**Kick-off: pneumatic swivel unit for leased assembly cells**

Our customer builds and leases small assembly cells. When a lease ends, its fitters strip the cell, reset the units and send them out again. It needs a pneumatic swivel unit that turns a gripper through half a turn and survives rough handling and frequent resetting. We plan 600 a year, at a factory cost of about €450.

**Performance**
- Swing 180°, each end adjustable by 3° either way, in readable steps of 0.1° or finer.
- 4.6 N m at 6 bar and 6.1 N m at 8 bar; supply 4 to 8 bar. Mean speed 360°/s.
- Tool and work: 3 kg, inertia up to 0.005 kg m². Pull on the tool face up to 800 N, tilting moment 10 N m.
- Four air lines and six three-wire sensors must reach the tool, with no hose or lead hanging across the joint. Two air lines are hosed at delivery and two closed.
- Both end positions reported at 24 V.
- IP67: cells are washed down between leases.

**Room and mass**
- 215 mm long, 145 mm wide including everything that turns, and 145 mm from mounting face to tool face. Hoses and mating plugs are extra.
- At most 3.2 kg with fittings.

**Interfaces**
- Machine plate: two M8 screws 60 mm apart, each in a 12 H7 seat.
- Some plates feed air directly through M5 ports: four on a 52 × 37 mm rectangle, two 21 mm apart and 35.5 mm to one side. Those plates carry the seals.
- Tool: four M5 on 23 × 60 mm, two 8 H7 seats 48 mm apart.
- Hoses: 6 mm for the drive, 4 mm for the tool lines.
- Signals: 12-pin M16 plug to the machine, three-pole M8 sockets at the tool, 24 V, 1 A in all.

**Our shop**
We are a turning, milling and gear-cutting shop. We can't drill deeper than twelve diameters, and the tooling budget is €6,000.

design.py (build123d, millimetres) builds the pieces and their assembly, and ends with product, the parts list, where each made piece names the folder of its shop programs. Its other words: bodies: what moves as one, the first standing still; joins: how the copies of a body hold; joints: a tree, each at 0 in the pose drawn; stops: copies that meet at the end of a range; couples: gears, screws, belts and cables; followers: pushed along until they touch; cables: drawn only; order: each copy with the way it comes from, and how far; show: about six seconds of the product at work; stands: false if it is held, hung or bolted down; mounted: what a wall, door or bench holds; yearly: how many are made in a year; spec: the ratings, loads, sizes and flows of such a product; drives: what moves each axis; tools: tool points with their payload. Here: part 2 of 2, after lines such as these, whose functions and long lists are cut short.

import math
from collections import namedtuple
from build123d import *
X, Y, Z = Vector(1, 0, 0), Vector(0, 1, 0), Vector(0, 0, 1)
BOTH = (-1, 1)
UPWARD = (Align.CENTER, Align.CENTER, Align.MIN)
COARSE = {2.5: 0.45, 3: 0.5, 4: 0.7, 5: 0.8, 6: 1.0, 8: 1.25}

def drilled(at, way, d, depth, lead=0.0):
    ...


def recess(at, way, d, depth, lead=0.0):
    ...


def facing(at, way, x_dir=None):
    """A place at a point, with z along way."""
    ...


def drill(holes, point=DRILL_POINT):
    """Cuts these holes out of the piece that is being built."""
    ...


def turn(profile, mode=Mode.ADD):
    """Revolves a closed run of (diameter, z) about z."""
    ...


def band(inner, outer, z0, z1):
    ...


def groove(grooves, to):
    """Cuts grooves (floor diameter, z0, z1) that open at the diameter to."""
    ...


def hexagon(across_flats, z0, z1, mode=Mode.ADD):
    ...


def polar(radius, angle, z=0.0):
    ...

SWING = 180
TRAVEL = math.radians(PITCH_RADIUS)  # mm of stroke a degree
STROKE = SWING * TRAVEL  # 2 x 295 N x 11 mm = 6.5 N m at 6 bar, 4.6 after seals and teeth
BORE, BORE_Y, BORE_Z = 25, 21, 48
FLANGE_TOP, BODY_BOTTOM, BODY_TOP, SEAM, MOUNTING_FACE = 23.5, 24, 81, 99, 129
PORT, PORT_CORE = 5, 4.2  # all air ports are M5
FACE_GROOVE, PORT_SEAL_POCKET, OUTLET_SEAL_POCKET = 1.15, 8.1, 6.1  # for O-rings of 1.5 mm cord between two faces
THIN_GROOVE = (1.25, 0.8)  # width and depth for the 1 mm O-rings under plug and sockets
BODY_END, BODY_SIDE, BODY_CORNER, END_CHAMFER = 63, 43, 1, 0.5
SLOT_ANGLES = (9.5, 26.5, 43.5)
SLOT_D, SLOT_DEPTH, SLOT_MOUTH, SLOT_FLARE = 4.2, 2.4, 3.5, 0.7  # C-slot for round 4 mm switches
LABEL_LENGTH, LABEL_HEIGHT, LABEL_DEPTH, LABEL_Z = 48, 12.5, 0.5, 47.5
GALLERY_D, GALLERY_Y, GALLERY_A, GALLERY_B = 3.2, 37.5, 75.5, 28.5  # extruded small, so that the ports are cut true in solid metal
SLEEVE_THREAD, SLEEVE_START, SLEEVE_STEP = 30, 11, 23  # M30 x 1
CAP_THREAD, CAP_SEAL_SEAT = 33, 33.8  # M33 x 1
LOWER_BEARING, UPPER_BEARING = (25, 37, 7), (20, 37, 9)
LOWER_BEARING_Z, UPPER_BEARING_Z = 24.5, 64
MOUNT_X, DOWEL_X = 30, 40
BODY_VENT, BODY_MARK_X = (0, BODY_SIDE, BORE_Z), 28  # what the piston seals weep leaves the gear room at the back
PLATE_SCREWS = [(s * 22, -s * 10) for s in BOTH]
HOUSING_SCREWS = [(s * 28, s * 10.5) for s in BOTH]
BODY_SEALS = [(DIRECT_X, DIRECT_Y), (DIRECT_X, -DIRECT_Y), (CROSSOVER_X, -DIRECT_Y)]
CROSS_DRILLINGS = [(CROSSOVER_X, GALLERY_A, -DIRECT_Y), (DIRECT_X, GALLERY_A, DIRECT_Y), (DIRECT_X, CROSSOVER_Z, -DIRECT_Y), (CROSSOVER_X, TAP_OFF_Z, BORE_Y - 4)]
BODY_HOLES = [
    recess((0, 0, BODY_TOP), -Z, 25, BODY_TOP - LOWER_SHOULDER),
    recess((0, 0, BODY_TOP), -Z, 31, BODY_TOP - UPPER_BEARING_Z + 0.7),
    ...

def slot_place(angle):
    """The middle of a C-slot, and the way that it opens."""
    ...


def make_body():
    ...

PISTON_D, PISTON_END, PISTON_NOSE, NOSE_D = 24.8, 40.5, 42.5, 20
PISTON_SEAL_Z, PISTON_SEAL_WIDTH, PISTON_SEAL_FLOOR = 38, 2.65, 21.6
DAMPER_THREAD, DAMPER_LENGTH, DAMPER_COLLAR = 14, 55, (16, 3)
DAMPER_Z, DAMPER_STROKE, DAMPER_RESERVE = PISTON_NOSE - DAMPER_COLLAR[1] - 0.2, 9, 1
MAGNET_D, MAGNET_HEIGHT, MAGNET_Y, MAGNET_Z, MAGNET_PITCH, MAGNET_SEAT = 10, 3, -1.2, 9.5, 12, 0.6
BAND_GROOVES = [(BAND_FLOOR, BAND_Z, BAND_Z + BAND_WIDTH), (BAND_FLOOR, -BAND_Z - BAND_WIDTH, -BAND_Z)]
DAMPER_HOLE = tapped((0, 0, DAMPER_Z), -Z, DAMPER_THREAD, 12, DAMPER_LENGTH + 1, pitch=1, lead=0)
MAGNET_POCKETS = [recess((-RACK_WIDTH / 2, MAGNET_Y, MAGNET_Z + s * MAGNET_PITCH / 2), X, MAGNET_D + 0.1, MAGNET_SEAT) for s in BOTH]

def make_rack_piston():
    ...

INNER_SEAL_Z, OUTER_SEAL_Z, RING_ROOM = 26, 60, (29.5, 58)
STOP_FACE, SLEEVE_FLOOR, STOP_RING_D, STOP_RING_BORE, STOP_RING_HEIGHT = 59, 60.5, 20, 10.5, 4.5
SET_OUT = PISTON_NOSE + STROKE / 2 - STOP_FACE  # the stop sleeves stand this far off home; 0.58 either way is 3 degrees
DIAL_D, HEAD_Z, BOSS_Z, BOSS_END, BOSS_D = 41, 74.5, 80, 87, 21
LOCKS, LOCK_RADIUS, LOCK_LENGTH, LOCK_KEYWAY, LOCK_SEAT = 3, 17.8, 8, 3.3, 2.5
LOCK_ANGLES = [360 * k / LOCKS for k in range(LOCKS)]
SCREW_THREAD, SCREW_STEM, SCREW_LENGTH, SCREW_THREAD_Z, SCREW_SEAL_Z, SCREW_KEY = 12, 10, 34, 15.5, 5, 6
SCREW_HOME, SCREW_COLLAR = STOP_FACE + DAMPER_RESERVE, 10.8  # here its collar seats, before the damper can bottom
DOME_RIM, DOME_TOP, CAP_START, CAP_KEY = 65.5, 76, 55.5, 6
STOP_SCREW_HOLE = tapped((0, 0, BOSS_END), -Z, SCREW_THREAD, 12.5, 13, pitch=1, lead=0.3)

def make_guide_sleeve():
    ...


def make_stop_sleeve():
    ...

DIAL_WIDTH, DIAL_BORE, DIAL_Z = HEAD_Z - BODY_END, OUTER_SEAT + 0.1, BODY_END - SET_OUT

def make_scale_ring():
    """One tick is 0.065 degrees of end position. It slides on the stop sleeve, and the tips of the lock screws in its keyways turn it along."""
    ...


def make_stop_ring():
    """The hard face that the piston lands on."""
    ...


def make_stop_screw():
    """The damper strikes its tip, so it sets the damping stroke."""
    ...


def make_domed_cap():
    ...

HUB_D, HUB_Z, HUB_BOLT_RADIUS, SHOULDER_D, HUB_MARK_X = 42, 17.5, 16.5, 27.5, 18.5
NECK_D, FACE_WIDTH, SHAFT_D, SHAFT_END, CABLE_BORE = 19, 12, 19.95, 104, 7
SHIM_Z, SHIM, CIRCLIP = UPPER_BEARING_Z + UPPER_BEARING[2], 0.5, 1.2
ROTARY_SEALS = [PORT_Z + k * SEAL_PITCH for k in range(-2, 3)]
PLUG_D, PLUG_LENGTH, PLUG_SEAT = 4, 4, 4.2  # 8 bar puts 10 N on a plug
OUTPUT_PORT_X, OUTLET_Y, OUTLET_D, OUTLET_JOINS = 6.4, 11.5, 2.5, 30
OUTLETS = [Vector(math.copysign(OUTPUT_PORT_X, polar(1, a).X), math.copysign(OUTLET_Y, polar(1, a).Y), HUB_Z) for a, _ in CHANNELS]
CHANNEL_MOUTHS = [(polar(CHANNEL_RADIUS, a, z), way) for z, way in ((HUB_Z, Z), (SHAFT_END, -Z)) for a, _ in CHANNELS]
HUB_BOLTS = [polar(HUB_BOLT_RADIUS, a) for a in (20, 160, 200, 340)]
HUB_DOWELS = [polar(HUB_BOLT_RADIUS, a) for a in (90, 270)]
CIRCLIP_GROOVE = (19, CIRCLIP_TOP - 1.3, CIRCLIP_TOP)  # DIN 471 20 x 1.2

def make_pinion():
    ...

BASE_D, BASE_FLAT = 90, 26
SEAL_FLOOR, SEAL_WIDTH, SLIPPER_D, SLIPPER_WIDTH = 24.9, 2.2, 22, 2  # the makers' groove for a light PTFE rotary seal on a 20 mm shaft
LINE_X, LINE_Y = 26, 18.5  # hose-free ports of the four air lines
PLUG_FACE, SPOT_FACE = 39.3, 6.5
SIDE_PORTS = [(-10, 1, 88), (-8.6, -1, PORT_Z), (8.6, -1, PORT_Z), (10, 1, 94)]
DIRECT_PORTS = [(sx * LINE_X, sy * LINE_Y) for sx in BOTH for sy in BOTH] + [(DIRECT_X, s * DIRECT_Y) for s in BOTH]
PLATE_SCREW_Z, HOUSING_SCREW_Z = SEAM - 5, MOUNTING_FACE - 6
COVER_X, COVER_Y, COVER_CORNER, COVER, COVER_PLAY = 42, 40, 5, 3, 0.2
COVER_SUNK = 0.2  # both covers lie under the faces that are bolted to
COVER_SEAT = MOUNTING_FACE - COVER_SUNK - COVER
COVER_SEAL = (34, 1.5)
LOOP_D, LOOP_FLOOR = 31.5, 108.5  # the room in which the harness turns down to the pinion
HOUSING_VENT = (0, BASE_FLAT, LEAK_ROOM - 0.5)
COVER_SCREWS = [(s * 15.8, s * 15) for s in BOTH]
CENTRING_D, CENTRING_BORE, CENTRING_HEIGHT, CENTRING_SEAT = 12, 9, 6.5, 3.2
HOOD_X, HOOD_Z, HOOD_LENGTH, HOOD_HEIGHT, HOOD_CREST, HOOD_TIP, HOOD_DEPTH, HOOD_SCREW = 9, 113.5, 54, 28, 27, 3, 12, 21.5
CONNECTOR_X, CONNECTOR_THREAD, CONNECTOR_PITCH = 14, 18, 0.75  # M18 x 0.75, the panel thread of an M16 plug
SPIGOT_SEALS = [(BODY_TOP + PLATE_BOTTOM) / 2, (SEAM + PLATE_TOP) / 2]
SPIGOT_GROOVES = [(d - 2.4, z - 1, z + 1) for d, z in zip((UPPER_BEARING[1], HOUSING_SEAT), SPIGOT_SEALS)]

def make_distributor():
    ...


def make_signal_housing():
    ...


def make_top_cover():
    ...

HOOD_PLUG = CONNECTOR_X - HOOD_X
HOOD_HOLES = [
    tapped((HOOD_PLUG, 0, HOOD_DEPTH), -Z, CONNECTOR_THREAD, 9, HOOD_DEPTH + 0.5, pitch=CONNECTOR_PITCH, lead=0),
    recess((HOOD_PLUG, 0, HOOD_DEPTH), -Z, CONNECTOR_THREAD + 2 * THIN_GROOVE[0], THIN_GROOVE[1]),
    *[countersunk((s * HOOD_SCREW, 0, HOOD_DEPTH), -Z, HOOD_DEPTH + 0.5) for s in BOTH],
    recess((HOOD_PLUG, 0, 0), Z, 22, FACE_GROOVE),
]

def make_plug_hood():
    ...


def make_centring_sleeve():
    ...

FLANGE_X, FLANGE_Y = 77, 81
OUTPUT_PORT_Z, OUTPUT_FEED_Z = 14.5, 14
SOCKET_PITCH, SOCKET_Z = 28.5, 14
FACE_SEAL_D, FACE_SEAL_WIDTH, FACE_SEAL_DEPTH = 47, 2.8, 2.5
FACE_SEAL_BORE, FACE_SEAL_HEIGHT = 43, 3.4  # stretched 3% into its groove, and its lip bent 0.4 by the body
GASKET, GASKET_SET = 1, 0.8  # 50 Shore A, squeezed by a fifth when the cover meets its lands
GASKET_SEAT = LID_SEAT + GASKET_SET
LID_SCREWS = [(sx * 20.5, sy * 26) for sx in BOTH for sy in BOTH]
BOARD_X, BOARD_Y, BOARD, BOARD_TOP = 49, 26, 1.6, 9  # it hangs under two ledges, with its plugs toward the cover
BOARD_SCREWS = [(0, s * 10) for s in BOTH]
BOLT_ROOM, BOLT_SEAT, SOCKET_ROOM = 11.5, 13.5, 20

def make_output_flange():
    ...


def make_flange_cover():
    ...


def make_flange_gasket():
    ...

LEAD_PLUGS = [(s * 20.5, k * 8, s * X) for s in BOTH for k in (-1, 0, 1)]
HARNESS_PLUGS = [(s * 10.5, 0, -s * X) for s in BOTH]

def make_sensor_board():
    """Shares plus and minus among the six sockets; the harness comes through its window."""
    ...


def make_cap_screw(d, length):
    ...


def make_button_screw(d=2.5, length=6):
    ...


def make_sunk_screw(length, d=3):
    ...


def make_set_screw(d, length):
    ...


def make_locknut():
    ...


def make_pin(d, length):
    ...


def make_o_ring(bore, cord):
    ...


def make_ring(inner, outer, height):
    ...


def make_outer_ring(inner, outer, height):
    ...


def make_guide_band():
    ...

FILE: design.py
def make_face_seal():
    """The lip leans outward: water presses it on."""
    inner, outer = FACE_SEAL_BORE, FACE_SEAL_BORE + 2 * FACE_SEAL_WIDTH
    with BuildPart() as seal:
        turn([(inner, 0), (outer, 0), (outer, 1.2), (inner + 2, 1.2), (outer - 0.2, FACE_SEAL_HEIGHT - 0.7), (outer - 1.4, FACE_SEAL_HEIGHT), (inner, 1.6)])
    return seal.part


def make_circlip():
    with BuildPart() as clip:
        with BuildSketch():
            with Locations((-0.6, 0)):
                Circle(11.5)
            with Locations((11.3, 3), (11.3, -3)):
                Circle(2.2)
                Circle(1, mode=Mode.SUBTRACT)
            Circle(CIRCLIP_GROOVE[0] / 2, mode=Mode.SUBTRACT)
            with Locations((11, 0)):
                Rectangle(8, 2, mode=Mode.SUBTRACT)
        extrude(amount=CIRCLIP)
    return clip.part


# ---------------------------------------------------------------- bought units

ROD_D, ROD_LENGTH = 4, 30
ELBOW_AXIS, ELBOW_TUBE, ELBOW_RIBS, STRAIGHT_TUBE = 13.5, 15.5, (9.8, 11.3, 12.8), 15
EXTENSION, THROTTLE_OUTLET, THROTTLE_TUBE = 10.5, 10.2, 23.5
CONNECTOR_LENGTH, CONNECTOR_TAIL, CONNECTOR_TURN = 14.5, 8, 17
CONNECTOR_PINS = [polar(4.6, 40 * k + 10) for k in range(9)] + [polar(1.7, 120 * k + 90) for k in range(3)]
SOCKET_TAIL = 5
SWITCH_LENGTH, SWITCH_CLAMP, SWITCH_CROWN = 23.5, 7.4, 2.1
SWITCHES = [(-21.3, SLOT_ANGLES[0]), (17.3, SLOT_ANGLES[1])]
LEAD_D, HARNESS_D, BRANCH_D, SOCKET_LEAD_D, GROMMET_RIM = 2.1, 3, 2.1, 1.2, 1.5
PLUG_DEPTH, PLUG_HEIGHT = 5, 2.9  # JST SH, side entry
WASHER = 0.8  # the captive sealing ring of each M5 fitting


def make_damper_tube():
    with BuildPart() as tube:
        turn([(0, -DAMPER_LENGTH), (DAMPER_THREAD - 2, -DAMPER_LENGTH), (DAMPER_THREAD - 2, -11), (DAMPER_THREAD, -10), (DAMPER_THREAD, 0), (DAMPER_COLLAR[0], 0), DAMPER_COLLAR,
              (ROD_D + 0.05, DAMPER_COLLAR[1]), (ROD_D + 0.05, DAMPER_COLLAR[1] - ROD_LENGTH), (0, DAMPER_COLLAR[1] - ROD_LENGTH)])
        with Locations([(s * 6, 0, 1) for s in BOTH]):
            Cylinder(0.8, 2, align=UPWARD, mode=Mode.SUBTRACT)
    return tube.part


def make_damper_rod():
    with BuildPart() as rod:
        turn([(0, -ROD_LENGTH), (ROD_D, -ROD_LENGTH), (ROD_D, -0.3), (ROD_D - 0.6, 0), (0, 0)])
    return rod.part


def make_elbow_stem():
    with BuildPart() as stem:
        turn([(2.5, -4), (4.2, -4), (PORT, -3.6), (PORT, 9), (2.5, 9)])
        with BuildSketch(Plane.XY.offset(WASHER)):
            RegularPolygon(4, 6, major_radius=False)
            Circle(2, mode=Mode.SUBTRACT)
        extrude(amount=4.5 - WASHER)
    return stem.part


def make_elbow():
    """Swivels on its stem; the tube leaves along +x."""
    tube = Plane((0, 0, ELBOW_AXIS), z_dir=X)
    with BuildPart() as elbow:
        turn(band(0, 7.8, 4.5, ELBOW_AXIS))
        with Locations((0, 0, ELBOW_AXIS)):
            Sphere(4.1)
        with Locations(tube):
            Cylinder(4, ELBOW_TUBE, align=UPWARD)
        with Locations(tube.offset(8.5)):
            Cylinder(4.5, ELBOW_TUBE - 8.5, align=UPWARD)
        with Locations([tube.offset(x) for x in ELBOW_RIBS]):
            Torus(4.55, 0.3, mode=Mode.SUBTRACT)
        drill([recess((0, 0, 4.5), Z, PORT + 0.04, 4.5), drilled((0, 0, 4.5), Z, 2.5, ELBOW_AXIS - 4.5),
               drilled((ELBOW_TUBE, 0, ELBOW_AXIS), -X, 3, ELBOW_TUBE + 1.5), recess((ELBOW_TUBE, 0, ELBOW_AXIS), -X, 4, 10), recess((ELBOW_TUBE, 0, ELBOW_AXIS), -X, 6, 4),
               recess((ELBOW_TUBE - 3, 0, ELBOW_AXIS), -X, 7, 1)])
    return elbow.part


def make_straight_fitting():
    """The tube leaves along z, so nothing on the flange can be turned into the body."""
    with BuildPart() as fitting:
        hexagon(8, WASHER, 4.5)
        turn([(0, -4), (4.2, -4), (PORT, -3.6), (PORT, 4.5), (9.4, 4.5), (9.4, STRAIGHT_TUBE), (0, STRAIGHT_TUBE)])
        drill([recess((0, 0, -4), Z, 2.5, 10), recess((0, 0, STRAIGHT_TUBE), -Z, 4, 10), recess((0, 0, STRAIGHT_TUBE), -Z, 6, 4), recess((0, 0, STRAIGHT_TUBE - 3), -Z, 7, 1)])
    return fitting.part


def make_release_ring(hose, outer):
    with BuildPart() as ring:
        turn([(hose, -4), (hose + 2, -4), (hose + 3, -3), (hose + 2, -3), (hose + 2, 0.7), (outer, 0.7), (outer, 2.5), (outer - 1, 3), (hose + 1, 3), (hose, 2.5)])
    return ring.part


def make_port_extension():
    with BuildPart() as extension:
        turn([(2.5, -4.5), (4.2, -4.5), (PORT, -4.1), (PORT, WASHER), (7.6, WASHER), (7.6, EXTENSION), (PORT, EXTENSION), (PORT, EXTENSION - 6), (2.5, EXTENSION - 6)])
        groove([(6.8, z, z + 0.7) for z in (2.2, 4.8, 7.4)], 9)
        with Locations((0, 0, WASHER + 0.6)):
            with PolarLocations(4.1, 12):
                Cylinder(0.6, EXTENSION - WASHER - 1.2, align=UPWARD, mode=Mode.SUBTRACT)
    return extension.part


def make_throttle():
    """One-way flow control with a banjo outlet along +x and a slotted needle."""
    outlet = Plane((0, 0, THROTTLE_OUTLET), z_dir=X)
    with BuildPart() as valve:
        turn([(0, -4), (4.2, -4), (PORT, -3.6), (PORT, WASHER), (8.4, WASHER), (8.4, 1.5), (8.9, 1.5), (8.9, 16.8), (7, 16.8), (7, 17.5), (0, 17.5)])
        hexagon(8, 17.5, 21)
        turn([(0, 21), (7.8, 21), (6, 22), (0, 22)])
        with Locations(outlet):
            Cylinder(4.2, 6, align=UPWARD)
        with Locations(outlet.offset(4.6)):
            Cone(4.2, 6, 2.4, align=UPWARD)
        with Locations(outlet.offset(7)):
            Cylinder(6, THROTTLE_TUBE - 7, align=UPWARD)
        with Locations((0, 0, 22)):
            Box(0.8, 5, 2, mode=Mode.SUBTRACT)
        mouth = Vector(THROTTLE_TUBE, 0, THROTTLE_OUTLET)
        drill([drilled((0, 0, -4), Z, 2.5, THROTTLE_OUTLET + 4), drilled(mouth, -X, 3, THROTTLE_TUBE + 1.5), recess(mouth, -X, 6, 14), recess(mouth, -X, 8, 4), recess(mouth - X * 3, -X, 9, 1)])
    return valve.part


def make_blanking_screw():
    with BuildPart() as screw:
        turn([(0, -4.5), (4.2, -4.5), (PORT, -4.1), (PORT, WASHER), (9.5, WASHER), (9.5, 3), (8.5, 3.5), (0, 3.5)])
        hexagon(3, 1, 3.5, Mode.SUBTRACT)
    return screw.part


def make_vent():
    with BuildPart() as vent:
        hexagon(8, WASHER, 3)
        turn([(0, -4), (4.2, -4), (PORT, -3.6), (PORT, 3), (7.6, 3), (7.6, 4.5), (6.6, 5), (0, 5)])
        with Locations((0, 0, 3.5)):
            with PolarLocations(3.8, 4):
                Box(2, 2.4, 0.8, mode=Mode.SUBTRACT)
        drill([recess((0, 0, -4), Z, 2.5, 6.5)])
    return vent.part


def make_connector():
    with BuildPart() as plug:
        hexagon(21, 0, 2.5)
        turn([(0, -CONNECTOR_TAIL), (16.6, -CONNECTOR_TAIL), (CONNECTOR_THREAD, 0.7 - CONNECTOR_TAIL), (CONNECTOR_THREAD, 0), (19.5, 0), (19.5, 3.2), (17, 3.2), (17, 7), (15, 8),
              (15, CONNECTOR_LENGTH), (13, CONNECTOR_LENGTH), (13, 8), (0, 8)])
        with Locations([p + Z * 8 for p in CONNECTOR_PINS]):
            Cylinder(0.5, CONNECTOR_LENGTH - 8.7, align=UPWARD)
    return plug.part


def make_connector_insert():
    with BuildPart() as insert:
        with BuildSketch():
            Circle(6.5)
            with Locations(CONNECTOR_PINS):
                Circle(0.5, mode=Mode.SUBTRACT)
        extrude(amount=2)
    return insert.part


def make_sensor_socket():
    with BuildPart() as socket:
        hexagon(11, 0, 3)
        turn([(0, -SOCKET_TAIL), (7.2, -SOCKET_TAIL), (8, 0.4 - SOCKET_TAIL), (8, 0), (9, 0), (9, 9.5), (7, 9.5), (7, 4), (5, 4), (5, 9), (0, 9)])
        groove([(8, 0, THIN_GROOVE[1])], 8 + 2 * THIN_GROOVE[0])
        with Locations((0, 0, 9)):
            with PolarLocations(1.5, 3):
                Hole(0.5, 4)
    return socket.part


def switch_section():
    with BuildSketch(Plane.YZ) as section:
        Circle(SLOT_D / 2 - 0.03)
        Rectangle(SLOT_MOUTH - 0.1, SWITCH_CROWN, align=(Align.CENTER, Align.MIN))
    return section.sketch


def make_magnetic_switch():
    section = switch_section()
    with BuildPart() as switch:
        extrude(section, SWITCH_LENGTH, dir=X)
        with BuildSketch(Plane.XY.offset(SWITCH_CROWN)):
            with Locations((SWITCH_LENGTH / 2, 0)):
                SlotOverall(2.8, 1.2)
        extrude(amount=-0.4, mode=Mode.SUBTRACT)
        drill([recess((0, 0, 0), X, 2, 3)])
    return switch.part


def make_switch_clamp():
    section = switch_section()
    with BuildPart() as clamp:
        extrude(section, SWITCH_CLAMP, dir=-X)
        with Locations(Plane.YZ):
            Cylinder(1.02, 3, align=UPWARD)
        with Locations((-SWITCH_CLAMP + 2.2, 0, SWITCH_CROWN)):
            Cylinder(1.4, 0.5, align=UPWARD)
        with Locations((-SWITCH_CLAMP + 2.2, 0, SWITCH_CROWN + 0.5)):
            Box(0.5, 3, 1, mode=Mode.SUBTRACT)
        with Locations((-1.8, 0, SWITCH_CROWN)):
            Box(0.9, 2.4, 1.2, mode=Mode.SUBTRACT)
    return clamp.part


def make_cable_marker():
    """A clip round the lead, along x, and the flat holder of a label beside it."""
    with BuildPart() as marker:
        with BuildSketch(Plane.XY.offset(-1.7)):
            Polygon((0, -6.5), (21, -6.5), (23.5, -4.5), (21, -2), (9, -2), (9, 2.6), (0, 2.6), align=None)
        extrude(amount=3.4)
        drill([drilled((0, 0, 0), X, LEAD_D, 10)])
    return marker.part


def make_grommet():
    """Slit rubber that grips the harness; its rim lies on the mouth of the hole."""
    with BuildPart() as grommet:
        turn([(HARNESS_D - 0.2, -GROMMET_RIM), (CABLE_BORE + 2.5, -GROMMET_RIM), (CABLE_BORE + 2.5, 0), (CABLE_BORE + 0.3, 0), (CABLE_BORE + 0.3, 2.8), (CABLE_BORE - 0.7, 3.5), (HARNESS_D - 0.2, 3.5)])
    return grommet.part


def make_board_plug(poles):
    with BuildPart() as plug:
        Box(PLUG_DEPTH, poles + 2, PLUG_HEIGHT, align=UPWARD)
    return plug.part


def make_name_plate():
    with BuildPart() as plate:
        with BuildSketch():
            SlotOverall(LABEL_LENGTH - 0.6, LABEL_HEIGHT - 0.6)
        extrude(amount=LABEL_DEPTH - 0.1)
    return plate.part


# ---------------------------------------------------------------- places; copy 1 is the front one

RIGHT = [Pos(SET_OUT, s * BORE_Y, BORE_Z) * Rot(0, 90, 0) for s in BOTH]
LEFT = [Pos(0, s * BORE_Y, BORE_Z) * Rot(0, -90, 0) for s in BOTH]
PISTONS = [Pos(STROKE / 2, -BORE_Y, BORE_Z) * Rot(0, 90, 0), Pos(-STROKE / 2, BORE_Y, BORE_Z) * Rot(180, 0, 0) * Rot(0, 90, 0)]
HOOD = facing((HOOD_X, -BASE_FLAT, HOOD_Z), -Y, X)
CONNECTOR = HOOD * Pos(HOOD_PLUG, 0, HOOD_DEPTH) * Rot(0, 0, CONNECTOR_TURN)
ELBOWS = [facing((x, -BASE_FLAT, z), -Y, math.copysign(1, x) * X) for x, side, z in SIDE_PORTS if side < 0]
FLANGE_FITTINGS = [facing((s * OUTPUT_PORT_X, -FLANGE_Y / 2, OUTPUT_PORT_Z), -Y, X) for s in BOTH]
MAIN_PORTS = [facing((-BODY_END, GALLERY_Y, z), -X, -Y) for z in (GALLERY_A, GALLERY_B)]
SWITCH_PLACES = [facing(slot_place(a)[0] + X * x, slot_place(a)[1], X) for x, a in SWITCHES]
SOCKETS = [facing((s * FLANGE_X / 2, k * SOCKET_PITCH, SOCKET_Z), s * X, Y) for s in BOTH for k in (-1, 0, 1)]
VENTS = [facing(BODY_VENT, Y, X), facing(HOUSING_VENT, Y, X)]
BOARD_FACE = BOARD_TOP - BOARD
# The markers on the two switch leads: (where the lead enters, the way that it runs)
MARKERS = [(Vector(27, -47, 65), Vector(1, -0.12, -0.08).normalized()), (Vector(63.5, -44, 73), Vector(0.8, -0.25, 0.55).normalized())]

if __name__ == "__main__":
    body, piston, pinion = make_body(), make_rack_piston(), make_pinion()
    guide_sleeve, stop_sleeve, scale_ring, stop_ring, stop_screw, cap = make_guide_sleeve(), make_stop_sleeve(), make_scale_ring(), make_stop_ring(), make_stop_screw(), make_domed_cap()
    damper, rod, guide_band, magnet, locknut = make_damper_tube(), make_damper_rod(), make_guide_band(), make_pin(MAGNET_D, MAGNET_HEIGHT), make_locknut()
    piston_seal, sleeve_seal, cap_seal, screw_seal = make_o_ring(21, 2), make_o_ring(28, 1.5), make_o_ring(31, 1.5), make_o_ring(7, 1.5)
    adjuster_seal, port_seal, outlet_seal, socket_seal = make_o_ring(29, 1.5), make_o_ring(5, 1.5), make_o_ring(3, 1.5), make_o_ring(8, 1)
    rotary_seal, energiser, channel_plug = make_ring(SHAFT_D, SLIPPER_D, SLIPPER_WIDTH), make_o_ring(SLIPPER_D, 1.78), make_pin(PLUG_D, PLUG_LENGTH)
    plug_m4, plug_m5, plug_m6, lock_screw = make_set_screw(4, 4), make_set_screw(5, 5), make_set_screw(6, 4), make_set_screw(3, LOCK_LENGTH)
    plate_screw, housing_screw, flange_screw = make_cap_screw(4, 20), make_cap_screw(3, 30), make_cap_screw(4, 10)
    cover_screw, hood_screw, board_screw, flange_dowel = make_sunk_screw(8), make_sunk_screw(16), make_button_screw(), make_pin(4, 8)
    stem, elbow, elbow_ring, extension, throttle, throttle_ring = make_elbow_stem(), make_elbow(), make_release_ring(4, 9.5), make_port_extension(), make_throttle(), make_release_ring(6, 12.5)
    socket, switch, switch_clamp, marker, lead_plug = make_sensor_socket(), make_magnetic_switch(), make_switch_clamp(), make_cable_marker(), make_board_plug(3)
    washer, vent, grommet = make_ring(PORT, 7.6, WASHER), make_vent(), make_grommet()
    straight, centring_sleeve = make_straight_fitting(), make_centring_sleeve()
    assembly = Compound(children=[
        Location() * body,  # Body-1
        facing((0, -BODY_SIDE + LABEL_DEPTH, LABEL_Z), -Y, X) * make_name_plate(),  # Name plate-1
        *[facing((x, BODY_SIDE, z), Y) * plug_m6 for x, z, _ in CROSS_DRILLINGS],  # Body plug
        facing((BODY_END, GALLERY_Y, GALLERY_A), X) * make_blanking_screw(),  # Blanking screw-1
        facing((BODY_END, GALLERY_Y, GALLERY_A), X) * washer,  # Blanking washer-1
        facing((BODY_END, GALLERY_Y, GALLERY_B), X) * plug_m5,  # Port plug-1
        *[p * vent for p in VENTS],  # Vent
        *[p * washer for p in VENTS],  # Vent washer
        *[p * guide_sleeve for p in LEFT],  # Guide sleeve
        *[p * cap for p in LEFT],  # Domed cap
        *[p * Pos(0, 0, BODY_END - 1) * cap_seal for p in LEFT],  # Cap seal
        *[p * stop_sleeve for p in RIGHT],  # Stop sleeve
        *[p * Pos(0, 0, INNER_SEAL_Z) * sleeve_seal for p in LEFT + RIGHT],  # Sleeve seal
        *[p * Pos(0, 0, OUTER_SEAL_Z) * adjuster_seal for p in RIGHT],  # Adjuster seal
        *[p * Pos(0, 0, DIAL_Z) * scale_ring for p in RIGHT],  # Scale ring
        *[p * Pos(0, 0, STOP_FACE) * stop_ring for p in RIGHT],  # Stop ring
        *[p * Pos(0, 0, SCREW_HOME) * stop_screw for p in RIGHT],  # Stop screw
        *[p * Pos(0, 0, SCREW_HOME + SCREW_SEAL_Z) * screw_seal for p in RIGHT],  # Stop screw seal
        *[p * Pos(0, 0, BOSS_END) * locknut for p in RIGHT],  # Locknut
        *[p * Pos(polar(LOCK_RADIUS, a, DIAL_Z + DIAL_WIDTH - LOCK_SEAT + LOCK_LENGTH)) * lock_screw for p in RIGHT for a in LOCK_ANGLES],  # Lock screw
        *[p * piston for p in PISTONS],  # Rack piston
        *[p * Pos(0, 0, z) * guide_band for p in PISTONS for _, z, _ in BAND_GROOVES],  # Guide band
        *[p * Pos(0, 0, s * PISTON_SEAL_Z) * piston_seal for p in PISTONS for s in BOTH],  # Piston seal
        *[PISTONS[0] * facing(pocket.at + X * MAGNET_SEAT, -X) * magnet for pocket in MAGNET_POCKETS],  # Magnet
        *[p * Pos(0, 0, DAMPER_Z) * damper for p in PISTONS],  # Damper
        *[p * Pos(0, 0, PISTON_NOSE + DAMPER_RESERVE + out) * rod for p, out in zip(PISTONS, (0, DAMPER_STROKE))],  # Damper rod
        Location() * pinion,  # Pinion-1
        *[facing(at + way * (PLUG_SEAT - PLUG_LENGTH), way) * channel_plug for at, way in CHANNEL_MOUTHS],  # Channel plug
        Pos(0, 0, LOWER_BEARING_Z) * make_ring(LOWER_BEARING[0], 28.8, LOWER_BEARING[2]),  # Lower bearing inner-1
        Pos(0, 0, LOWER_BEARING_Z) * make_outer_ring(29.3, *LOWER_BEARING[1:]),  # Lower bearing outer-1
        Pos(0, 0, UPPER_BEARING_Z) * make_ring(UPPER_BEARING[0], 25.5, UPPER_BEARING[2]),  # Upper bearing inner-1
        Pos(0, 0, UPPER_BEARING_Z) * make_outer_ring(26, *UPPER_BEARING[1:]),  # Upper bearing outer-1
        Pos(0, 0, SHIM_Z) * make_ring(20.1, 24, SHIM),  # Shim-1
        Pos(0, 0, SHIM_Z + SHIM) * make_circlip(),  # Circlip-1
        *[Pos(x, y, BODY_TOP - FACE_GROOVE / 2) * port_seal for x, y in BODY_SEALS],  # Port seal
        *[Pos(x, y, SEAM - FACE_GROOVE / 2) * port_seal for x, y in DIRECT_PORTS],  # Port seal
        Pos(DOWEL_X, 0, BODY_TOP - 5) * make_pin(4, 28),  # Base dowel-1
        Location() * make_distributor(),  # Distributor-1
        *[Pos(0, 0, z - SLIPPER_WIDTH / 2) * rotary_seal for z in ROTARY_SEALS],  # Rotary seal
        *[Pos(0, 0, z) * energiser for z in ROTARY_SEALS],  # Rotary seal energiser
        Pos(0, 0, SPIGOT_SEALS[0]) * make_o_ring(SPIGOT_GROOVES[0][0], 1.5),  # Body seal-1
        Pos(0, 0, SPIGOT_SEALS[1]) * make_o_ring(29, 1.5),  # Spigot seal-1
        *[facing((math.copysign(PLUG_FACE, x), side * LINE_Y, z), math.copysign(1, x) * X) * plug_m4 for x, side, z in SIDE_PORTS],  # Distributor plug
        *[facing((x, BASE_FLAT, z), Y) * plug_m5 for x, side, z in SIDE_PORTS if side > 0],  # Port plug
        *[Pos(x, y, PLATE_SCREW_Z) * plate_screw for x, y in PLATE_SCREWS],  # Distributor screw
        Location() * make_signal_housing(),  # Signal housing-1
        *[Pos(x, y, HOUSING_SCREW_Z) * housing_screw for x, y in HOUSING_SCREWS],  # Housing screw
        *[Pos(x, y, MOUNTING_FACE - 0.3) * plug_m5 for x, y in DIRECT_PORTS],  # Port plug
        *[Pos(s * MOUNT_X, 0, MOUNTING_FACE - CENTRING_SEAT) * centring_sleeve for s in BOTH],  # Centring sleeve
        Pos(0, 0, COVER_SEAT - FACE_GROOVE / 2) * make_o_ring(*COVER_SEAL),  # Cover seal-1
        Pos(0, 0, COVER_SEAT) * make_top_cover(),  # Top cover-1
        *[Pos(x, y, COVER_SEAT + COVER) * cover_screw for x, y in COVER_SCREWS],  # Cover screw
        facing((0, 0, LOOP_FLOOR), -Z) * grommet,  # Fixed grommet-1
        Pos(0, 0, HUB_Z) * grommet,  # Turning grommet-1
        HOOD * make_plug_hood(),  # Plug hood-1
        HOOD * Pos(HOOD_PLUG, 0, FACE_GROOVE / 2) * make_o_ring(19, 1.5),  # Hood seal-1
        *[HOOD * Pos(s * HOOD_SCREW, 0, HOOD_DEPTH) * hood_screw for s in BOTH],  # Hood screw
        CONNECTOR * make_connector(),  # Connector-1
        CONNECTOR * Pos(0, 0, 8) * make_connector_insert(),  # Connector insert-1
        CONNECTOR * Pos(0, 0, -THIN_GROOVE[1] / 2) * make_o_ring(CONNECTOR_THREAD, 1),  # Connector seal-1
        Location() * make_output_flange(),  # Output flange-1
        *[Pos(p + Z * (HUB_Z - 4)) * flange_dowel for p in HUB_DOWELS],  # Flange dowel
        *[Pos(at - Z * FACE_GROOVE / 2) * outlet_seal for at in OUTLETS],  # Outlet seal
        Pos(0, 0, FLANGE_TOP - FACE_SEAL_DEPTH) * make_face_seal(),  # Face seal-1
        *[facing(p + Z * BOLT_SEAT, -Z) * flange_screw for p in HUB_BOLTS],  # Flange screw
        *[facing((s * OUTPUT_PORT_X, FLANGE_Y / 2, OUTPUT_PORT_Z), Y) * plug_m5 for s in BOTH],  # Port plug
        *[p * socket for p in SOCKETS],  # Sensor socket
        *[p * Pos(0, 0, THIN_GROOVE[1] / 2) * socket_seal for p in SOCKETS],  # Socket seal
        facing((0, 0, BOARD_TOP), -Z, X) * make_sensor_board(),  # Sensor board-1
        Pos(*HARNESS_PLUGS[0][:2], BOARD_FACE - PLUG_HEIGHT) * make_board_plug(5),  # Harness plug-1
        *[Pos(x, y, BOARD_FACE - PLUG_HEIGHT) * lead_plug for x, y, _ in LEAD_PLUGS + HARNESS_PLUGS[1:]],  # Lead plug
        *[facing((x, y, BOARD_FACE), -Z) * board_screw for x, y in BOARD_SCREWS],  # Board screw
        Pos(0, 0, GASKET_SEAT - GASKET) * make_flange_gasket(),  # Flange gasket-1
        Pos(0, 0, COVER_SUNK) * make_flange_cover(),  # Flange cover-1
        *[facing((x, y, COVER_SUNK), -Z) * cover_screw for x, y in LID_SCREWS],  # Cover screw
        *[p * stem for p in ELBOWS],  # Elbow stem
        *[p * washer for p in ELBOWS],  # Elbow washer
        *[p * elbow for p in ELBOWS],  # Elbow
        *[p * facing((ELBOW_TUBE, 0, ELBOW_AXIS), X) * elbow_ring for p in ELBOWS],  # Elbow ring
        *[p * straight for p in FLANGE_FITTINGS],  # Straight fitting
        *[p * washer for p in FLANGE_FITTINGS],  # Straight washer
        *[p * Pos(0, 0, STRAIGHT_TUBE) * elbow_ring for p in FLANGE_FITTINGS],  # Straight ring
        *[p * extension for p in MAIN_PORTS],  # Port extension
        *[p * washer for p in MAIN_PORTS],  # Extension washer
        *[p * Pos(0, 0, EXTENSION) * washer for p in MAIN_PORTS],  # Throttle washer
        *[p * Pos(0, 0, EXTENSION) * throttle for p in MAIN_PORTS],  # Throttle
        *[p * facing((THROTTLE_TUBE, 0, EXTENSION + THROTTLE_OUTLET), X) * throttle_ring for p in MAIN_PORTS],  # Throttle ring
        *[p * switch for p in SWITCH_PLACES],  # Magnetic switch
        *[p * switch_clamp for p in SWITCH_PLACES],  # Switch clamp
        *[facing(at, way.cross(Vector(0, 0.8, 0.6)), way) * marker for at, way in MARKERS],  # Cable marker
    ])

# ---------------------------------------------------------------- the product


def copies(name, *numbers):
    return [f"{name}-{n}" for n in numbers]


def put(names, way, travel):
    return {"put": names, "from": list(way), "travel": travel}


def thread(male, d, pitch, start, end):
    """A thread; plain numbers lie on the piece's z axis."""
    point = lambda p: list(p) if isinstance(p, Vector) else [0, 0, p]
    return {"male": male, "d": d, "pitch": pitch, "from": point(start), "to": point(end)}


def fine_threads(holes):
    return [thread(False, h.d, h.pitch, h.at, h.at + h.way * h.length) for h in holes if h.kind == "tapped" and h.d not in COARSE]


def made(name, material, finish, **more):
    return {name: {"folder": name.lower().replace(" ", "_"), "material": material, "finish": finish, **more}}


def unit(name, finish, material, grams, **more):
    return {"bought": name, "finish": finish, "material": material, "grams": grams, **more}


ALUMINIUM, HARD_ALUMINIUM, EXTRUSION, SHEET = "aluminium 6061-T6", "aluminium 7075-T6", "aluminium 6063-T6", "aluminium 5052-H32"
GEAR_STEEL = "case-hardening steel 16MnCr5"
BRONZE_COAT, OLIVE_COAT, BLACK_COAT, BLUE = "#c08a50 anodised aluminium", "#9a9466 anodised aluminium", "#17191b anodised aluminium", "#1e82e6 plastic"
# 8 bar presses its rod in with 10 N, which the spring overcomes.
DAMPER = "low-speed hydraulic shock absorber M14x1 for pressure chambers to 10 bar, 10 mm stroke, 16 J, 150 to 1500 kg, 810 N thrust, with 15 N return spring"
ROTARY_SEAL = "PTFE rotary seal 20 x 24.9 x 2.2 with NBR O-ring, 10 bar"  # the five drag about 0.4 N m
VENT = "screw-in membrane vent M5, IP67, with sealing ring"
GROMMET = "slit strain-relief grommet for a 7 mm hole and 3 mm cable"
PULL_BEARING = "shielded ball bearing 6904, 20 x 37 x 9, C0 3.65 kN"  # what the bottom rotary seal weeps passes its shields to the vent
FITTING = "swivelling push-in elbow M5 for 4 mm hose, 10 bar, with sealing ring"
STRAIGHT = "straight push-in fitting M5 for 4 mm hose, 10 bar, with sealing ring"
THROTTLE = "one-way flow control valve M5 for 6 mm hose, exhaust, 10 bar, with sealing ring"
EXTENDER, BLANK = "port extension M5, 10.5 long, with sealing ring", "blanking screw M5 with sealing ring"
PLUG = "M16 panel plug, 12 pins, 60 V 3 A, IP67"
SWITCH = "magnetic switch for 4 mm C-slot, PNP 24 V 50 mA, with clamp screw and lead"
PORT_THREAD = [thread(True, PORT, COARSE[PORT], 0, -4)]
SLEEVE_THREADS = [thread(True, SLEEVE_THREAD, 1, SLEEVE_START, SLEEVE_STEP - 2)]
TRIM = 3 * TRAVEL * 360  # the turn of a stop sleeve that moves its end position by 3 degrees


def piston_parts(n):
    return [f"Rack piston-{n}", f"Damper-{n}", *copies("Guide band", 2 * n - 1, 2 * n), *copies("Piston seal", 2 * n - 1, 2 * n)]


def piston_steps(n):
    magnets = [put(copies("Magnet", 1, 2), Z, 10)] if n == 1 else []
    return {"group": f"piston {n}", "steps": [
        {"put": [f"Rack piston-{n}"]}, *magnets,
        put([f"Guide band-{2 * n - 1}"], X, 15), put([f"Guide band-{2 * n}"], -X, 15), put([f"Piston seal-{2 * n - 1}"], -X, 10), put([f"Piston seal-{2 * n}"], X, 10),
        put([f"Damper-{n}", f"Damper rod-{n}"], X, 62)]}


def lock_screws(n):
    return copies("Lock screw", *range(LOCKS * (n - 1) + 1, LOCKS * n + 1))


def adjuster_bodies(n, side):
    return {f"{side} stop": [f"Stop sleeve-{n}", f"Sleeve seal-{n + 2}", f"Adjuster seal-{n}", f"Stop ring-{n}"], f"{side} scale": [f"Scale ring-{n}"],
            **{f"{side} lock {k}": [name] for k, name in enumerate(lock_screws(n), 1)},
            f"{side} damping": [f"Stop screw-{n}", f"Stop screw seal-{n}"], f"{side} locknut": [f"Locknut-{n}"]}


def adjuster_joints(n, side):
    """End position, 3 degrees either way, and damping stroke, 9 down to 5 mm: both are set with the air off, and locked."""
    # These are the working ranges. Nothing stops them outward: each unscrews for service, and its seal vents while over 3 mm of thread still holds
    place = lambda point=Vector(): list((RIGHT[n - 1] * Pos(point + Z * DIAL_Z)).position)
    screw = lambda name, on, at, pitch, turns, **more: {"name": f"{side} {name}", "type": "screw", "on": on, "moves": f"{side} {name}", "at": at, "axis": [1, 0, 0], "pitch": pitch, "range": turns, **more}
    unlocked = {f"{side} lock {k}": 720 for k in range(1, LOCKS + 1)}
    return [screw("stop", "frame", place(), 1, [-TRIM, TRIM], after={"swivel": SWING / 2, **unlocked, f"{side} scale": SET_OUT}, holds_by=[f"Scale ring-{n}", "Body-1"]),
            {"name": f"{side} scale", "type": "slide", "on": f"{side} stop", "moves": f"{side} scale", "at": place(), "axis": [1, 0, 0], "range": [0, SET_OUT], "after": unlocked},
            *[screw(f"lock {k}", f"{side} stop", place(polar(LOCK_RADIUS, a)), COARSE[3], [0, 720]) for k, a in enumerate(LOCK_ANGLES, 1)],
            screw("damping", f"{side} stop", place(), 1, [0, 4 * 360], after={f"{side} locknut": 60}, holds_by=[f"Locknut-{n}", f"Stop sleeve-{n}"]),
            screw("locknut", f"{side} damping", place(), 1, [0, 60])]

def guide_steps(n):
    return [{"group": f"guide {n}", "steps": [{"put": [f"Guide sleeve-{n}"]}, put([f"Sleeve seal-{n}"], X, 20)]}, put([f"@guide {n}"], -X, 55)]


def cap_steps(n):
    return [{"group": f"cap {n}", "steps": [{"put": [f"Domed cap-{n}"]}, put([f"Cap seal-{n}"], X, 12)]}, put([f"@cap {n}"], -X, 15)]


def adjuster_steps(n):
    return [{"group": f"stop screw {n}", "steps": [{"put": [f"Stop screw-{n}"]}, put([f"Stop screw seal-{n}"], -X, 12)]},
            {"group": f"adjuster {n}", "steps": [
                {"put": [f"Stop sleeve-{n}"]}, put([f"Stop ring-{n}"], -X, 60), put([f"Scale ring-{n}"], -X, 70), put([f"Adjuster seal-{n}"], -X, 55), put([f"Sleeve seal-{n + 2}"], -X, 20),
                put([f"@stop screw {n}"], X, 35), put([f"Locknut-{n}"], X, 12)]},
            put([f"@adjuster {n}"], X, 55), put(lock_screws(n), X, 12)]


def socket_steps(n):
    out = -X if n <= 3 else X
    return [{"group": f"socket {n}", "steps": [{"put": [f"Sensor socket-{n}"]}, put([f"Socket seal-{n}"], -out, 8)]}, put([f"@socket {n}"], out, 8)]


def elbow_step(n):
    return put([f"Elbow stem-{n}", f"Elbow washer-{n}", f"Elbow-{n}", f"Elbow ring-{n}"], -Y, 8)


def plug_mouth(plug):
    x, y, mouth = plug
    return ["output", list(Vector(x, y, BOARD_FACE - PLUG_HEIGHT / 2) + mouth * PLUG_DEPTH / 2), list(-mouth)]


def socket_lead(socket, plug):
    """Three cores from the back of a socket, in a slack curl through the socket's room, to its plug under the board."""
    side, y, low = math.copysign(1, socket.position.X), socket.position.Y, BOARD_FACE - PLUG_HEIGHT / 2
    t = math.copysign(1, y)
    curl = [((28, y - t * 5.5, SOCKET_Z), -t * Y), ((28.2, t * 12.5, low + 1), Vector(-0.1 * side, -t, -0.5))] if abs(y) > 1 else [
        ((29.3, 4.2, SOCKET_Z), Vector(0.1 * side, 1, 0)), ((32, 15, SOCKET_Z), Y), ((32, 19, (SOCKET_Z + low) / 2), -Z), ((32, 15, low), -Y), ((29.5, 4.5, low), Vector(-0.4 * side, -1, 0))]
    back = ["output", list((socket * Pos(0, 0, -SOCKET_TAIL)).position), list(-side * X)]
    return {"d": SOCKET_LEAD_D, "finish": "grey plastic", "through": [back, *[["output", [side * x, y, z], list(way)] for (x, y, z), way in curl], plug_mouth(plug)]}


def switch_lead(switch, marker, tail):
    (x, angle), (at, way) = switch, marker
    start = slot_place(angle)[0] + slot_place(angle)[1] * 0.7 + X * (x + SWITCH_LENGTH)
    return {"d": LEAD_D, "finish": "black rubber", "through": [["frame", list(start), list(X)], ["frame", list(at), list(way)], ["frame", list(at + way * tail), list(way)]]}


def air(inlet, outlet, bore):
    return {"of": "air", "bar": 6, "in": list(inlet), "out": list(outlet), "bore": bore}


def throttle_mouth(port):
    return (port * Pos(THROTTLE_TUBE, 0, EXTENSION + THROTTLE_OUTLET)).position


def elbow_mouth(place):
    return (place * Pos(ELBOW_TUBE, 0, ELBOW_AXIS)).position


# The four chambers: (their port, x of a point in them, side)
CHAMBERS = [(MAIN_PORTS[0], -STOP_FACE - 2, -1), (MAIN_PORTS[0], STOP_FACE + 1, 1), (MAIN_PORTS[1], -STOP_FACE - 2, 1), (MAIN_PORTS[1], STOP_FACE + 1, -1)]

product = {
    "name": "Pneumatic swivel unit, size 25, with air and signal feed-through",
    "yearly": 600,
    "pieces": {
        **made("Body", EXTRUSION, BRONZE_COAT, threads=fine_threads(BODY_HOLES)),
        **made("Rack piston", GEAR_STEEL, "steel", threads=fine_threads([DAMPER_HOLE])),
        **made("Pinion", GEAR_STEEL, "steel"),
        **made("Guide sleeve", HARD_ALUMINIUM, BLACK_COAT, threads=SLEEVE_THREADS),
        **made("Stop sleeve", HARD_ALUMINIUM, BLACK_COAT, threads=SLEEVE_THREADS + fine_threads([STOP_SCREW_HOLE])),
        **made("Scale ring", HARD_ALUMINIUM, BLACK_COAT),
        **made("Stop ring", "bearing steel 100Cr6", "steel"),
        **made("Stop screw", "alloy steel 42CrMo4", "zinc steel", threads=[thread(True, SCREW_THREAD, 1, SCREW_THREAD_Z, SCREW_LENGTH)]),
        **made("Domed cap", ALUMINIUM, BLACK_COAT, threads=[thread(True, CAP_THREAD, 1, CAP_START, BODY_END - 2)]),
        **made("Distributor", ALUMINIUM, OLIVE_COAT),
        **made("Signal housing", ALUMINIUM, OLIVE_COAT),
        **made("Top cover", SHEET, BLACK_COAT),
        **made("Plug hood", ALUMINIUM, BLACK_COAT, threads=fine_threads(HOOD_HOLES)),
        **made("Centring sleeve", "stainless steel 420", "stainless steel"),
        **made("Output flange", ALUMINIUM, OLIVE_COAT),
        **made("Flange cover", SHEET, BLACK_COAT),
        **made("Flange gasket", "rubber NBR", "black rubber"),
        **made("Sensor board", "FR4", "green plastic"),
        **{name: {"bought": size} for name, size in {
            "Lower bearing inner": "BEARING 6805", "Lower bearing outer": "BEARING 6805",
            "Locknut": "ISO4035 M12x1",  # sold in this fine pitch as ISO 8675
            "Magnet": "MAGNET 10x3", "Lock screw": "ISO4026 M3x8", "Base dowel": "ISO2338 4x28", "Flange dowel": "ISO2338 4x8",
            "Channel plug": "ISO2338 4x4", "Distributor screw": "ISO4762 M4x20", "Flange screw": "ISO4762 M4x10", "Board screw": "ISO7380 M2.5x6"}.items()},
        **{name: {"bought": size, "finish": "stainless steel"} for name, size in {
            "Distributor plug": "ISO4026 M4x4", "Port plug": "ISO4026 M5x5", "Body plug": "ISO4026 M6x4",
            "Housing screw": "ISO4762 M3x30", "Cover screw": "ISO10642 M3x8", "Hood screw": "ISO10642 M3x16"}.items()},
        **{name: {"bought": f"ORING {size}", "material": "rubber NBR"} for name, size in {
            "Piston seal": "21x2", "Sleeve seal": "28x1.5", "Adjuster seal": "29x1.5", "Cap seal": "31x1.5", "Stop screw seal": "7x1.5", "Body seal": "34x1.5", "Spigot seal": "29x1.5",
            "Port seal": "5x1.5", "Outlet seal": "3x1.5", "Hood seal": "19x1.5", "Cover seal": "34x1.5", "Connector seal": "18x1", "Socket seal": "8x1"}.items()},
        "Upper bearing inner": unit(PULL_BEARING, "steel", "steel", 13),
        "Upper bearing outer": unit(PULL_BEARING, "steel", "steel", 24),
        "Rotary seal": unit(ROTARY_SEAL, "brown plastic", "PTFE", 0.3, flexible=True),
        "Rotary seal energiser": unit(ROTARY_SEAL, "black rubber", "rubber NBR", 0.2),
        "Face seal": unit("light axial lip seal (V-ring) 43 x 48.6 x 3.4", "black rubber", "rubber NBR", 1),
        "Vent": unit(VENT, "nickel", "brass", 2, threads=PORT_THREAD),
        "Guide band": unit("slit PTFE guide band 25 x 22 x 3.3", "brown plastic", "PTFE", 1, flexible=True),
        "Shim": unit("shim ring 20 x 24 x 0.5", "steel", "spring steel", 0.5),
        "Circlip": unit("circlip DIN 471 20x1.2", "blackened steel", "spring steel", 1.3, flexible=True),
        "Damper": unit(DAMPER, "blackened steel", "steel", 45, threads=[thread(True, DAMPER_THREAD, 1, 0, -10)]),
        "Damper rod": unit(DAMPER, "chrome", "steel", 3),
        "Elbow stem": unit(FITTING, "nickel", "brass", 2.2, threads=PORT_THREAD),
        "Elbow": unit(FITTING, "black plastic", "PBT-GF30", 1.4),
        "Elbow ring": unit(FITTING, BLUE, "acetal (POM)", 0.3),
        "Straight fitting": unit(STRAIGHT, "nickel", "brass", 6.5, threads=PORT_THREAD),
        "Straight ring": unit(STRAIGHT, BLUE, "acetal (POM)", 0.3),
        "Port extension": unit(EXTENDER, "nickel", "brass", 3, threads=[*PORT_THREAD, thread(False, PORT, COARSE[PORT], EXTENSION, EXTENSION - 6)]),
        "Throttle": unit(THROTTLE, "#a8ab9c metal", "zinc", 13, threads=PORT_THREAD),
        "Throttle ring": unit(THROTTLE, BLUE, "acetal (POM)", 0.5),
        "Blanking screw": unit(BLANK, "nickel", "brass", 2.4, threads=PORT_THREAD),
        **{f"{name} washer": unit(of, "grey plastic", "PA6", 0.03) for name, of in (("Elbow", FITTING), ("Straight", STRAIGHT), ("Extension", EXTENDER), ("Throttle", THROTTLE), ("Blanking", BLANK), ("Vent", VENT))},
        "Connector": unit(PLUG, "nickel", "brass", 18, threads=[thread(True, CONNECTOR_THREAD, CONNECTOR_PITCH, 0, -CONNECTOR_TAIL)]),
        "Connector insert": unit(PLUG, "#3a1c10 plastic", "PBT-GF30", 1),
        "Sensor socket": unit("M8 panel socket, 3 poles, 30 V 3 A, IP67, with leads", "nickel", "brass", 4, threads=[thread(True, 8, 0.5, 0, -SOCKET_TAIL)]),
        "Fixed grommet": unit(GROMMET, "black rubber", "rubber NBR", 0.3),
        "Turning grommet": unit(GROMMET, "black rubber", "rubber NBR", 0.3),
        "Harness plug": unit("JST SH side-entry header with keyed plug, 5 poles, 50 V 1 A", "white plastic", "PA6", 0.2),
        "Lead plug": unit("JST SH side-entry header with keyed plug, 3 poles, 50 V 1 A", "white plastic", "PA6", 0.15),
        "Magnetic switch": unit(SWITCH, "#e6dcb4 plastic", "PA6", 1.5),
        "Switch clamp": unit(SWITCH, "nickel", "brass", 0.7),
        "Cable marker": unit("clip-on cable marker tag", "#dcd8c0 plastic", "PP", 0.4),
        "Name plate": unit("self-adhesive name plate 48 x 12", "#35465c plastic", "PET", 0.3),
    },
    "bodies": {
        "frame": ["Body-1"],
        "output": ["Pinion-1", "Turning grommet-1", "Lower bearing inner-1", "Upper bearing inner-1", "Shim-1", "Circlip-1", "Output flange-1", "Face seal-1", "Sensor board-1", "Harness plug-1",
                   "Flange gasket-1", "Flange cover-1", *copies("Channel plug", *range(1, 9)), *copies("Flange dowel", 1, 2), *copies("Outlet seal", 1, 2, 3, 4), *copies("Flange screw", 1, 2, 3, 4),
                   *copies("Port plug", 10, 11), *copies("Sensor socket", *range(1, 7)), *copies("Socket seal", *range(1, 7)), *copies("Lead plug", *range(1, 8)), *copies("Board screw", 1, 2),
                   *copies("Cover screw", 3, 4, 5, 6), *copies("Straight fitting", 1, 2), *copies("Straight washer", 1, 2), *copies("Straight ring", 1, 2)],
        "front piston": piston_parts(1) + copies("Magnet", 1, 2), "rear piston": piston_parts(2), "front damper": ["Damper rod-1"], "rear damper": ["Damper rod-2"],
        **adjuster_bodies(1, "front"), **adjuster_bodies(2, "rear"),
    },
    "joins": [
        ["Name plate-1", "Body-1", "glue"], *[[name, "Signal housing-1", "rests"] for name in copies("Centring sleeve", 1, 2)], ["Base dowel-1", "Body-1", "press"], ["Circlip-1", "Pinion-1", "snap"],
        ["Connector insert-1", "Connector-1", "press"],  # the plug comes with its insert fixed in the shell
        ["Fixed grommet-1", "Signal housing-1", "press"], ["Turning grommet-1", "Pinion-1", "press"],
        *[[f"{level} bearing inner-1", "Pinion-1", "press"] for level in ("Lower", "Upper")],
        *[[f"Stop ring-{n}", f"Stop sleeve-{n}", "press"] for n in (1, 2)], *[[name, "Rack piston-1", "glue"] for name in copies("Magnet", 1, 2)],
        *[[name, "Output flange-1", "press"] for name in copies("Flange dowel", 1, 2)],
        *[[name, "Body-1", "clamp"] for name in copies("Switch clamp", 1, 2)],
        *[[f"Magnetic switch-{n}", f"Switch clamp-{n}", "press"] for n in (1, 2)],  # switch and clamp come as one
        # Dampers and flange screws take the shock of each stop, and are locked with anaerobic adhesive; the other screws get a weak grade, which isn't listed
        *[[f"Damper-{n}", f"Rack piston-{n}", "glue"] for n in (1, 2)], *[[name, "Pinion-1", "glue"] for name in copies("Flange screw", 1, 2, 3, 4)],
        *[[name, into, "glue"] for into, names in (
            ("Body-1", copies("Body plug", 1, 2, 3, 4) + copies("Port plug", 1)), ("Distributor-1", copies("Distributor plug", 1, 2, 3, 4) + copies("Port plug", 2, 3)),
            ("Signal housing-1", copies("Port plug", *range(4, 10))), ("Output flange-1", copies("Port plug", 10, 11)), ("Pinion-1", copies("Channel plug", *range(1, 9)))) for name in names],
        *[[name, "Sensor board-1", "solder"] for name in ["Harness plug-1", *copies("Lead plug", *range(1, 8))]],
    ],
    "joints": [
        {"name": "swivel", "type": "hinge", "on": "frame", "moves": "output", "at": [0, 0, BORE_Z], "axis": [0, 0, -1], "range": [0, SWING]},  # with both stops mid-way
        {"name": "front piston", "type": "slide", "on": "frame", "moves": "front piston", "at": [0, -BORE_Y, BORE_Z], "axis": [-1, 0, 0], "range": [0, STROKE]},
        {"name": "rear piston", "type": "slide", "on": "frame", "moves": "rear piston", "at": [0, BORE_Y, BORE_Z], "axis": [1, 0, 0], "range": [0, STROKE]},
        {"name": "front damper", "type": "slide", "on": "front piston", "moves": "front damper", "at": [STOP_FACE, -BORE_Y, BORE_Z], "axis": [1, 0, 0], "range": [0, DAMPER_STROKE]},
        {"name": "rear damper", "type": "slide", "on": "rear piston", "moves": "rear damper", "at": [STOP_FACE - STROKE, BORE_Y, BORE_Z], "axis": [1, 0, 0], "range": [-DAMPER_STROKE, 0]},
        *adjuster_joints(1, "front"), *adjuster_joints(2, "rear"),
    ],
    "couples": [{"follows": name, "drive": "swivel", "ratio": TRAVEL, "between": [f"Rack piston-{n}", "Pinion-1"]} for n, name in ((1, "front piston"), (2, "rear piston"))],
    "followers": [{"joint": name, "between": [f"Damper rod-{n}", f"Stop screw-{n}"], "toward": 1} for n, name in ((1, "front damper"), (2, "rear damper"))],
    "stops": [{"joint": "swivel", "at": 0, "between": ["Rack piston-1", "Stop ring-1"]}, {"joint": "swivel", "at": SWING, "between": ["Rack piston-2", "Stop ring-2"]},
              *[{"joint": f"{side} damping", "at": 0, "between": [f"Stop screw-{n}", f"Stop sleeve-{n}"]} for n, side in ((1, "front"), (2, "rear"))]],
    "drives": [{"joint": "swivel", "by": ["Guide sleeve-1", "Rack piston-1"], "rated": 4.6, "peak": 6.1, "speed": 360, "brake": False}],
    "tools": [{"on": "Output flange-1", "at": [0, 0, 0], "payload_kg": 3}],
    # Air: 4 to 8 bar from the machine's 5/2 valve to the two throttles; the machine's stop circuit vents that valve.
    # Rail: 24 V, 1 A in all, from the machine to the M16 plug; the eight-core harness takes plus, minus and six signals to the board,
    # whose resettable fuse feeds the six M8 sockets (three cores each), which share that 1 A. The machine limits the rail to it; the fuse clears a shorted sensor lead.
    # It comes ready made on the M16 plug. Its two small plugs pass the 7 mm bore one after the other, and the slit grommets go on afterwards.
    # All eight plugs are reached under the flange cover with the board in place; with two pulled and the grommets out, the harness draws out for service.
    # The two end-position switches take 24 V, 50 mA, from the machine's inputs by their own three-core leads, which end here just past their markers
    "cables": [
        {"d": HARNESS_D, "finish": "grey plastic", "through": [
            ["frame", [CONNECTOR_X, -BASE_FLAT - HOOD_DEPTH + CONNECTOR_TAIL, HOOD_Z], [0, 1, 0]], ["frame", [11.5, -16.5, 117], [-0.35, 1, 0.35]], ["frame", [5.8, -7.4, 119.4], [-0.62, 0.79, 0]],
            ["frame", [0, 0, LOOP_FLOOR + GROMMET_RIM], [0, 0, -1]], ["frame", [0, 0, SHAFT_END], [0, 0, -1]], ["output", [0, 0, HUB_Z - GROMMET_RIM], [0, 0, -1]]]},
        *[{"d": BRANCH_D, "finish": "grey plastic", "through": [["output", [0, 0, HUB_Z - GROMMET_RIM], [0, 0, -1]], plug_mouth(plug)]} for plug in HARNESS_PLUGS],
        *[socket_lead(socket, plug) for socket, plug in zip(SOCKETS, LEAD_PLUGS)],
        *[switch_lead(switch, marker, tail) for switch, marker, tail in zip(SWITCHES, MARKERS, (20, 10))],
    ],
    "order": [
        {"put": ["Body-1"]},
        put(copies("Body plug", 1, 2, 3, 4), Y, 10), put(["Blanking screw-1", "Blanking washer-1"], X, 10), put(["Port plug-1"], X, 10), put(["Name plate-1"], -Y, 5), put(["Vent-1", "Vent washer-1"], Y, 8),
        *guide_steps(1), *guide_steps(2),
        piston_steps(1), put(["@piston 1"], X, 95), piston_steps(2), put(["@piston 2"], X, 130),
        *adjuster_steps(1), *adjuster_steps(2),
        {"group": "pinion", "steps": [
            {"put": ["Pinion-1"]}, put(copies("Channel plug", 1, 2, 3, 4), -Z, 6), put(copies("Channel plug", 5, 6, 7, 8), Z, 6),
            put(["Lower bearing inner-1", "Lower bearing outer-1"], Z, 90)]},
        # Both cap ends are still open. A key in each piston's tail holds its rack square, the front one on its stop and the rear one a stroke further back;
        # the pinion goes in with its mark toward the body's.
        put(["@pinion"], -Z, 90),
        put(["Upper bearing inner-1", "Upper bearing outer-1"], Z, 50), put(["Shim-1"], Z, 40), put(["Circlip-1"], Z, 40),  # the shim is picked to take out the end play
        *cap_steps(1), *cap_steps(2),
        put(["Base dowel-1", *copies("Port seal", 1, 2, 3)], Z, 10),
        {"group": "distributor", "steps": [
            {"put": ["Distributor-1"]}, put(["Spigot seal-1"], Z, 8), put(["Body seal-1"], -Z, 8),
            *[put([f"{name}-{n}"], way, 18) for n, way in ((3, Z), (4, Z), (5, Z), (2, -Z), (1, -Z)) for name in ("Rotary seal energiser", "Rotary seal")],  # each is folded into its groove, and sized on a mandrel
            put(copies("Distributor plug", 1, 2), -X, 12), put(copies("Distributor plug", 3, 4), X, 12), put(copies("Port plug", 2, 3), Y, 8)]},
        put(["@distributor"], Z, 35), put(copies("Distributor screw", 1, 2), Z, 30), put(copies("Port seal", *range(4, 10)), Z, 10),
        {"group": "hood", "steps": [{"put": ["Plug hood-1"]}, put(["Connector seal-1"], -Y, 5), put(["Connector-1", "Connector insert-1"], -Y, 12), put(["Hood seal-1"], Y, 5)]},
        {"group": "signal housing", "steps": [{"put": ["Signal housing-1"]}, put(copies("Port plug", *range(4, 10)), Z, 8), put(["Vent-2", "Vent washer-2"], Y, 8)]},
        put(["@signal housing"], Z, 12), put(copies("Housing screw", 1, 2), Z, 40),
        elbow_step(1), elbow_step(2),
        put(["@hood"], -Y, 15), put(copies("Hood screw", 1, 2), -Y, 20), put(["Fixed grommet-1"], Z, 25),
        {"group": "flange", "steps": [
            {"put": ["Output flange-1"]}, put([*copies("Flange dowel", 1, 2), *copies("Outlet seal", 1, 2, 3, 4), "Face seal-1"], Z, 15), put(copies("Port plug", 10, 11), Y, 8),
            *[step for n in range(1, 7) for step in socket_steps(n)]]},
        put(["@flange"], -Z, 12), put(copies("Flange screw", 1, 2, 3, 4), -Z, 30), put(["Turning grommet-1"], -Z, 25),
        {"group": "board", "steps": [{"put": ["Sensor board-1"]}, put(["Harness plug-1", *copies("Lead plug", *range(1, 8))], -Z, 8)]},
        put(["@board"], -Z, 18), put(copies("Board screw", 1, 2), -Z, 15),
        put(["Flange gasket-1"], -Z, 8), put(["Flange cover-1"], -Z, 8), put(copies("Cover screw", 3, 4, 5, 6), -Z, 12),
        put(["Cover seal-1"], Z, 10), put(["Top cover-1"], Z, 8), put(copies("Cover screw", 1, 2), Z, 12),
        *[put([f"Straight fitting-{n}", f"Straight washer-{n}", f"Straight ring-{n}"], -Y, 8) for n in (1, 2)],
        *[put([f"Port extension-{n}", f"Extension washer-{n}"], -X, 8) for n in (1, 2)], *[put([f"Throttle-{n}", f"Throttle washer-{n}", f"Throttle ring-{n}"], -X, 8) for n in (1, 2)],
        *[put([f"Magnetic switch-{n}", f"Switch clamp-{n}"], -X, 110) for n in (1, 2)],
        put(copies("Cable marker", 1, 2), -Y, 15), put(copies("Centring sleeve", 1, 2), Z, 8),
    ],
    "show": [{"move": {"swivel": angle}, "seconds": 1.25} for angle in (SWING, 0, SWING, 0)],
    "stands": False,  # it is bolted into a machine, behind whose guards the flange turns
    "mounted": ["Signal housing-1"],
    "spec": {
        "grams": 2520,  # an estimate: about 2450 for the bare unit, and 70 for the throttles, push-in fittings and switches
        "volts": 24, "ip": 67, "size": [190, None, None],
        "mates": [["Body-1", "M8"], ["Output flange-1", "M5"]],
        "loads": [{"on": "Output flange-1", "newtons": 800, "way": [0, 0, -1], "at": [0, 0, 0]}, {"joint": "swivel", "newton_metres": 6.1}, *[{"in": name, "bar": 8} for name in ("Stop sleeve-1", "Guide sleeve-1")]],
        "work": [{"drive": "front piston", "by": "fluid", "out": "swivel", "travel": SWING, "newtons": 4600, "rated": 590}],
        "flows": [  # the four chambers, and the two air lines that have fittings; the rear two are plugged
            *[air(throttle_mouth(port), Vector(x, s * BORE_Y, BORE_Z + (NOSE_D + BORE) / 4), 2) for port, x, s in CHAMBERS],
            *[air(elbow_mouth(base), (flange * Pos(0, 0, STRAIGHT_TUBE)).position, 1.8) for base, flange in zip(ELBOWS, FLANGE_FITTINGS)],
        ],
    },
}
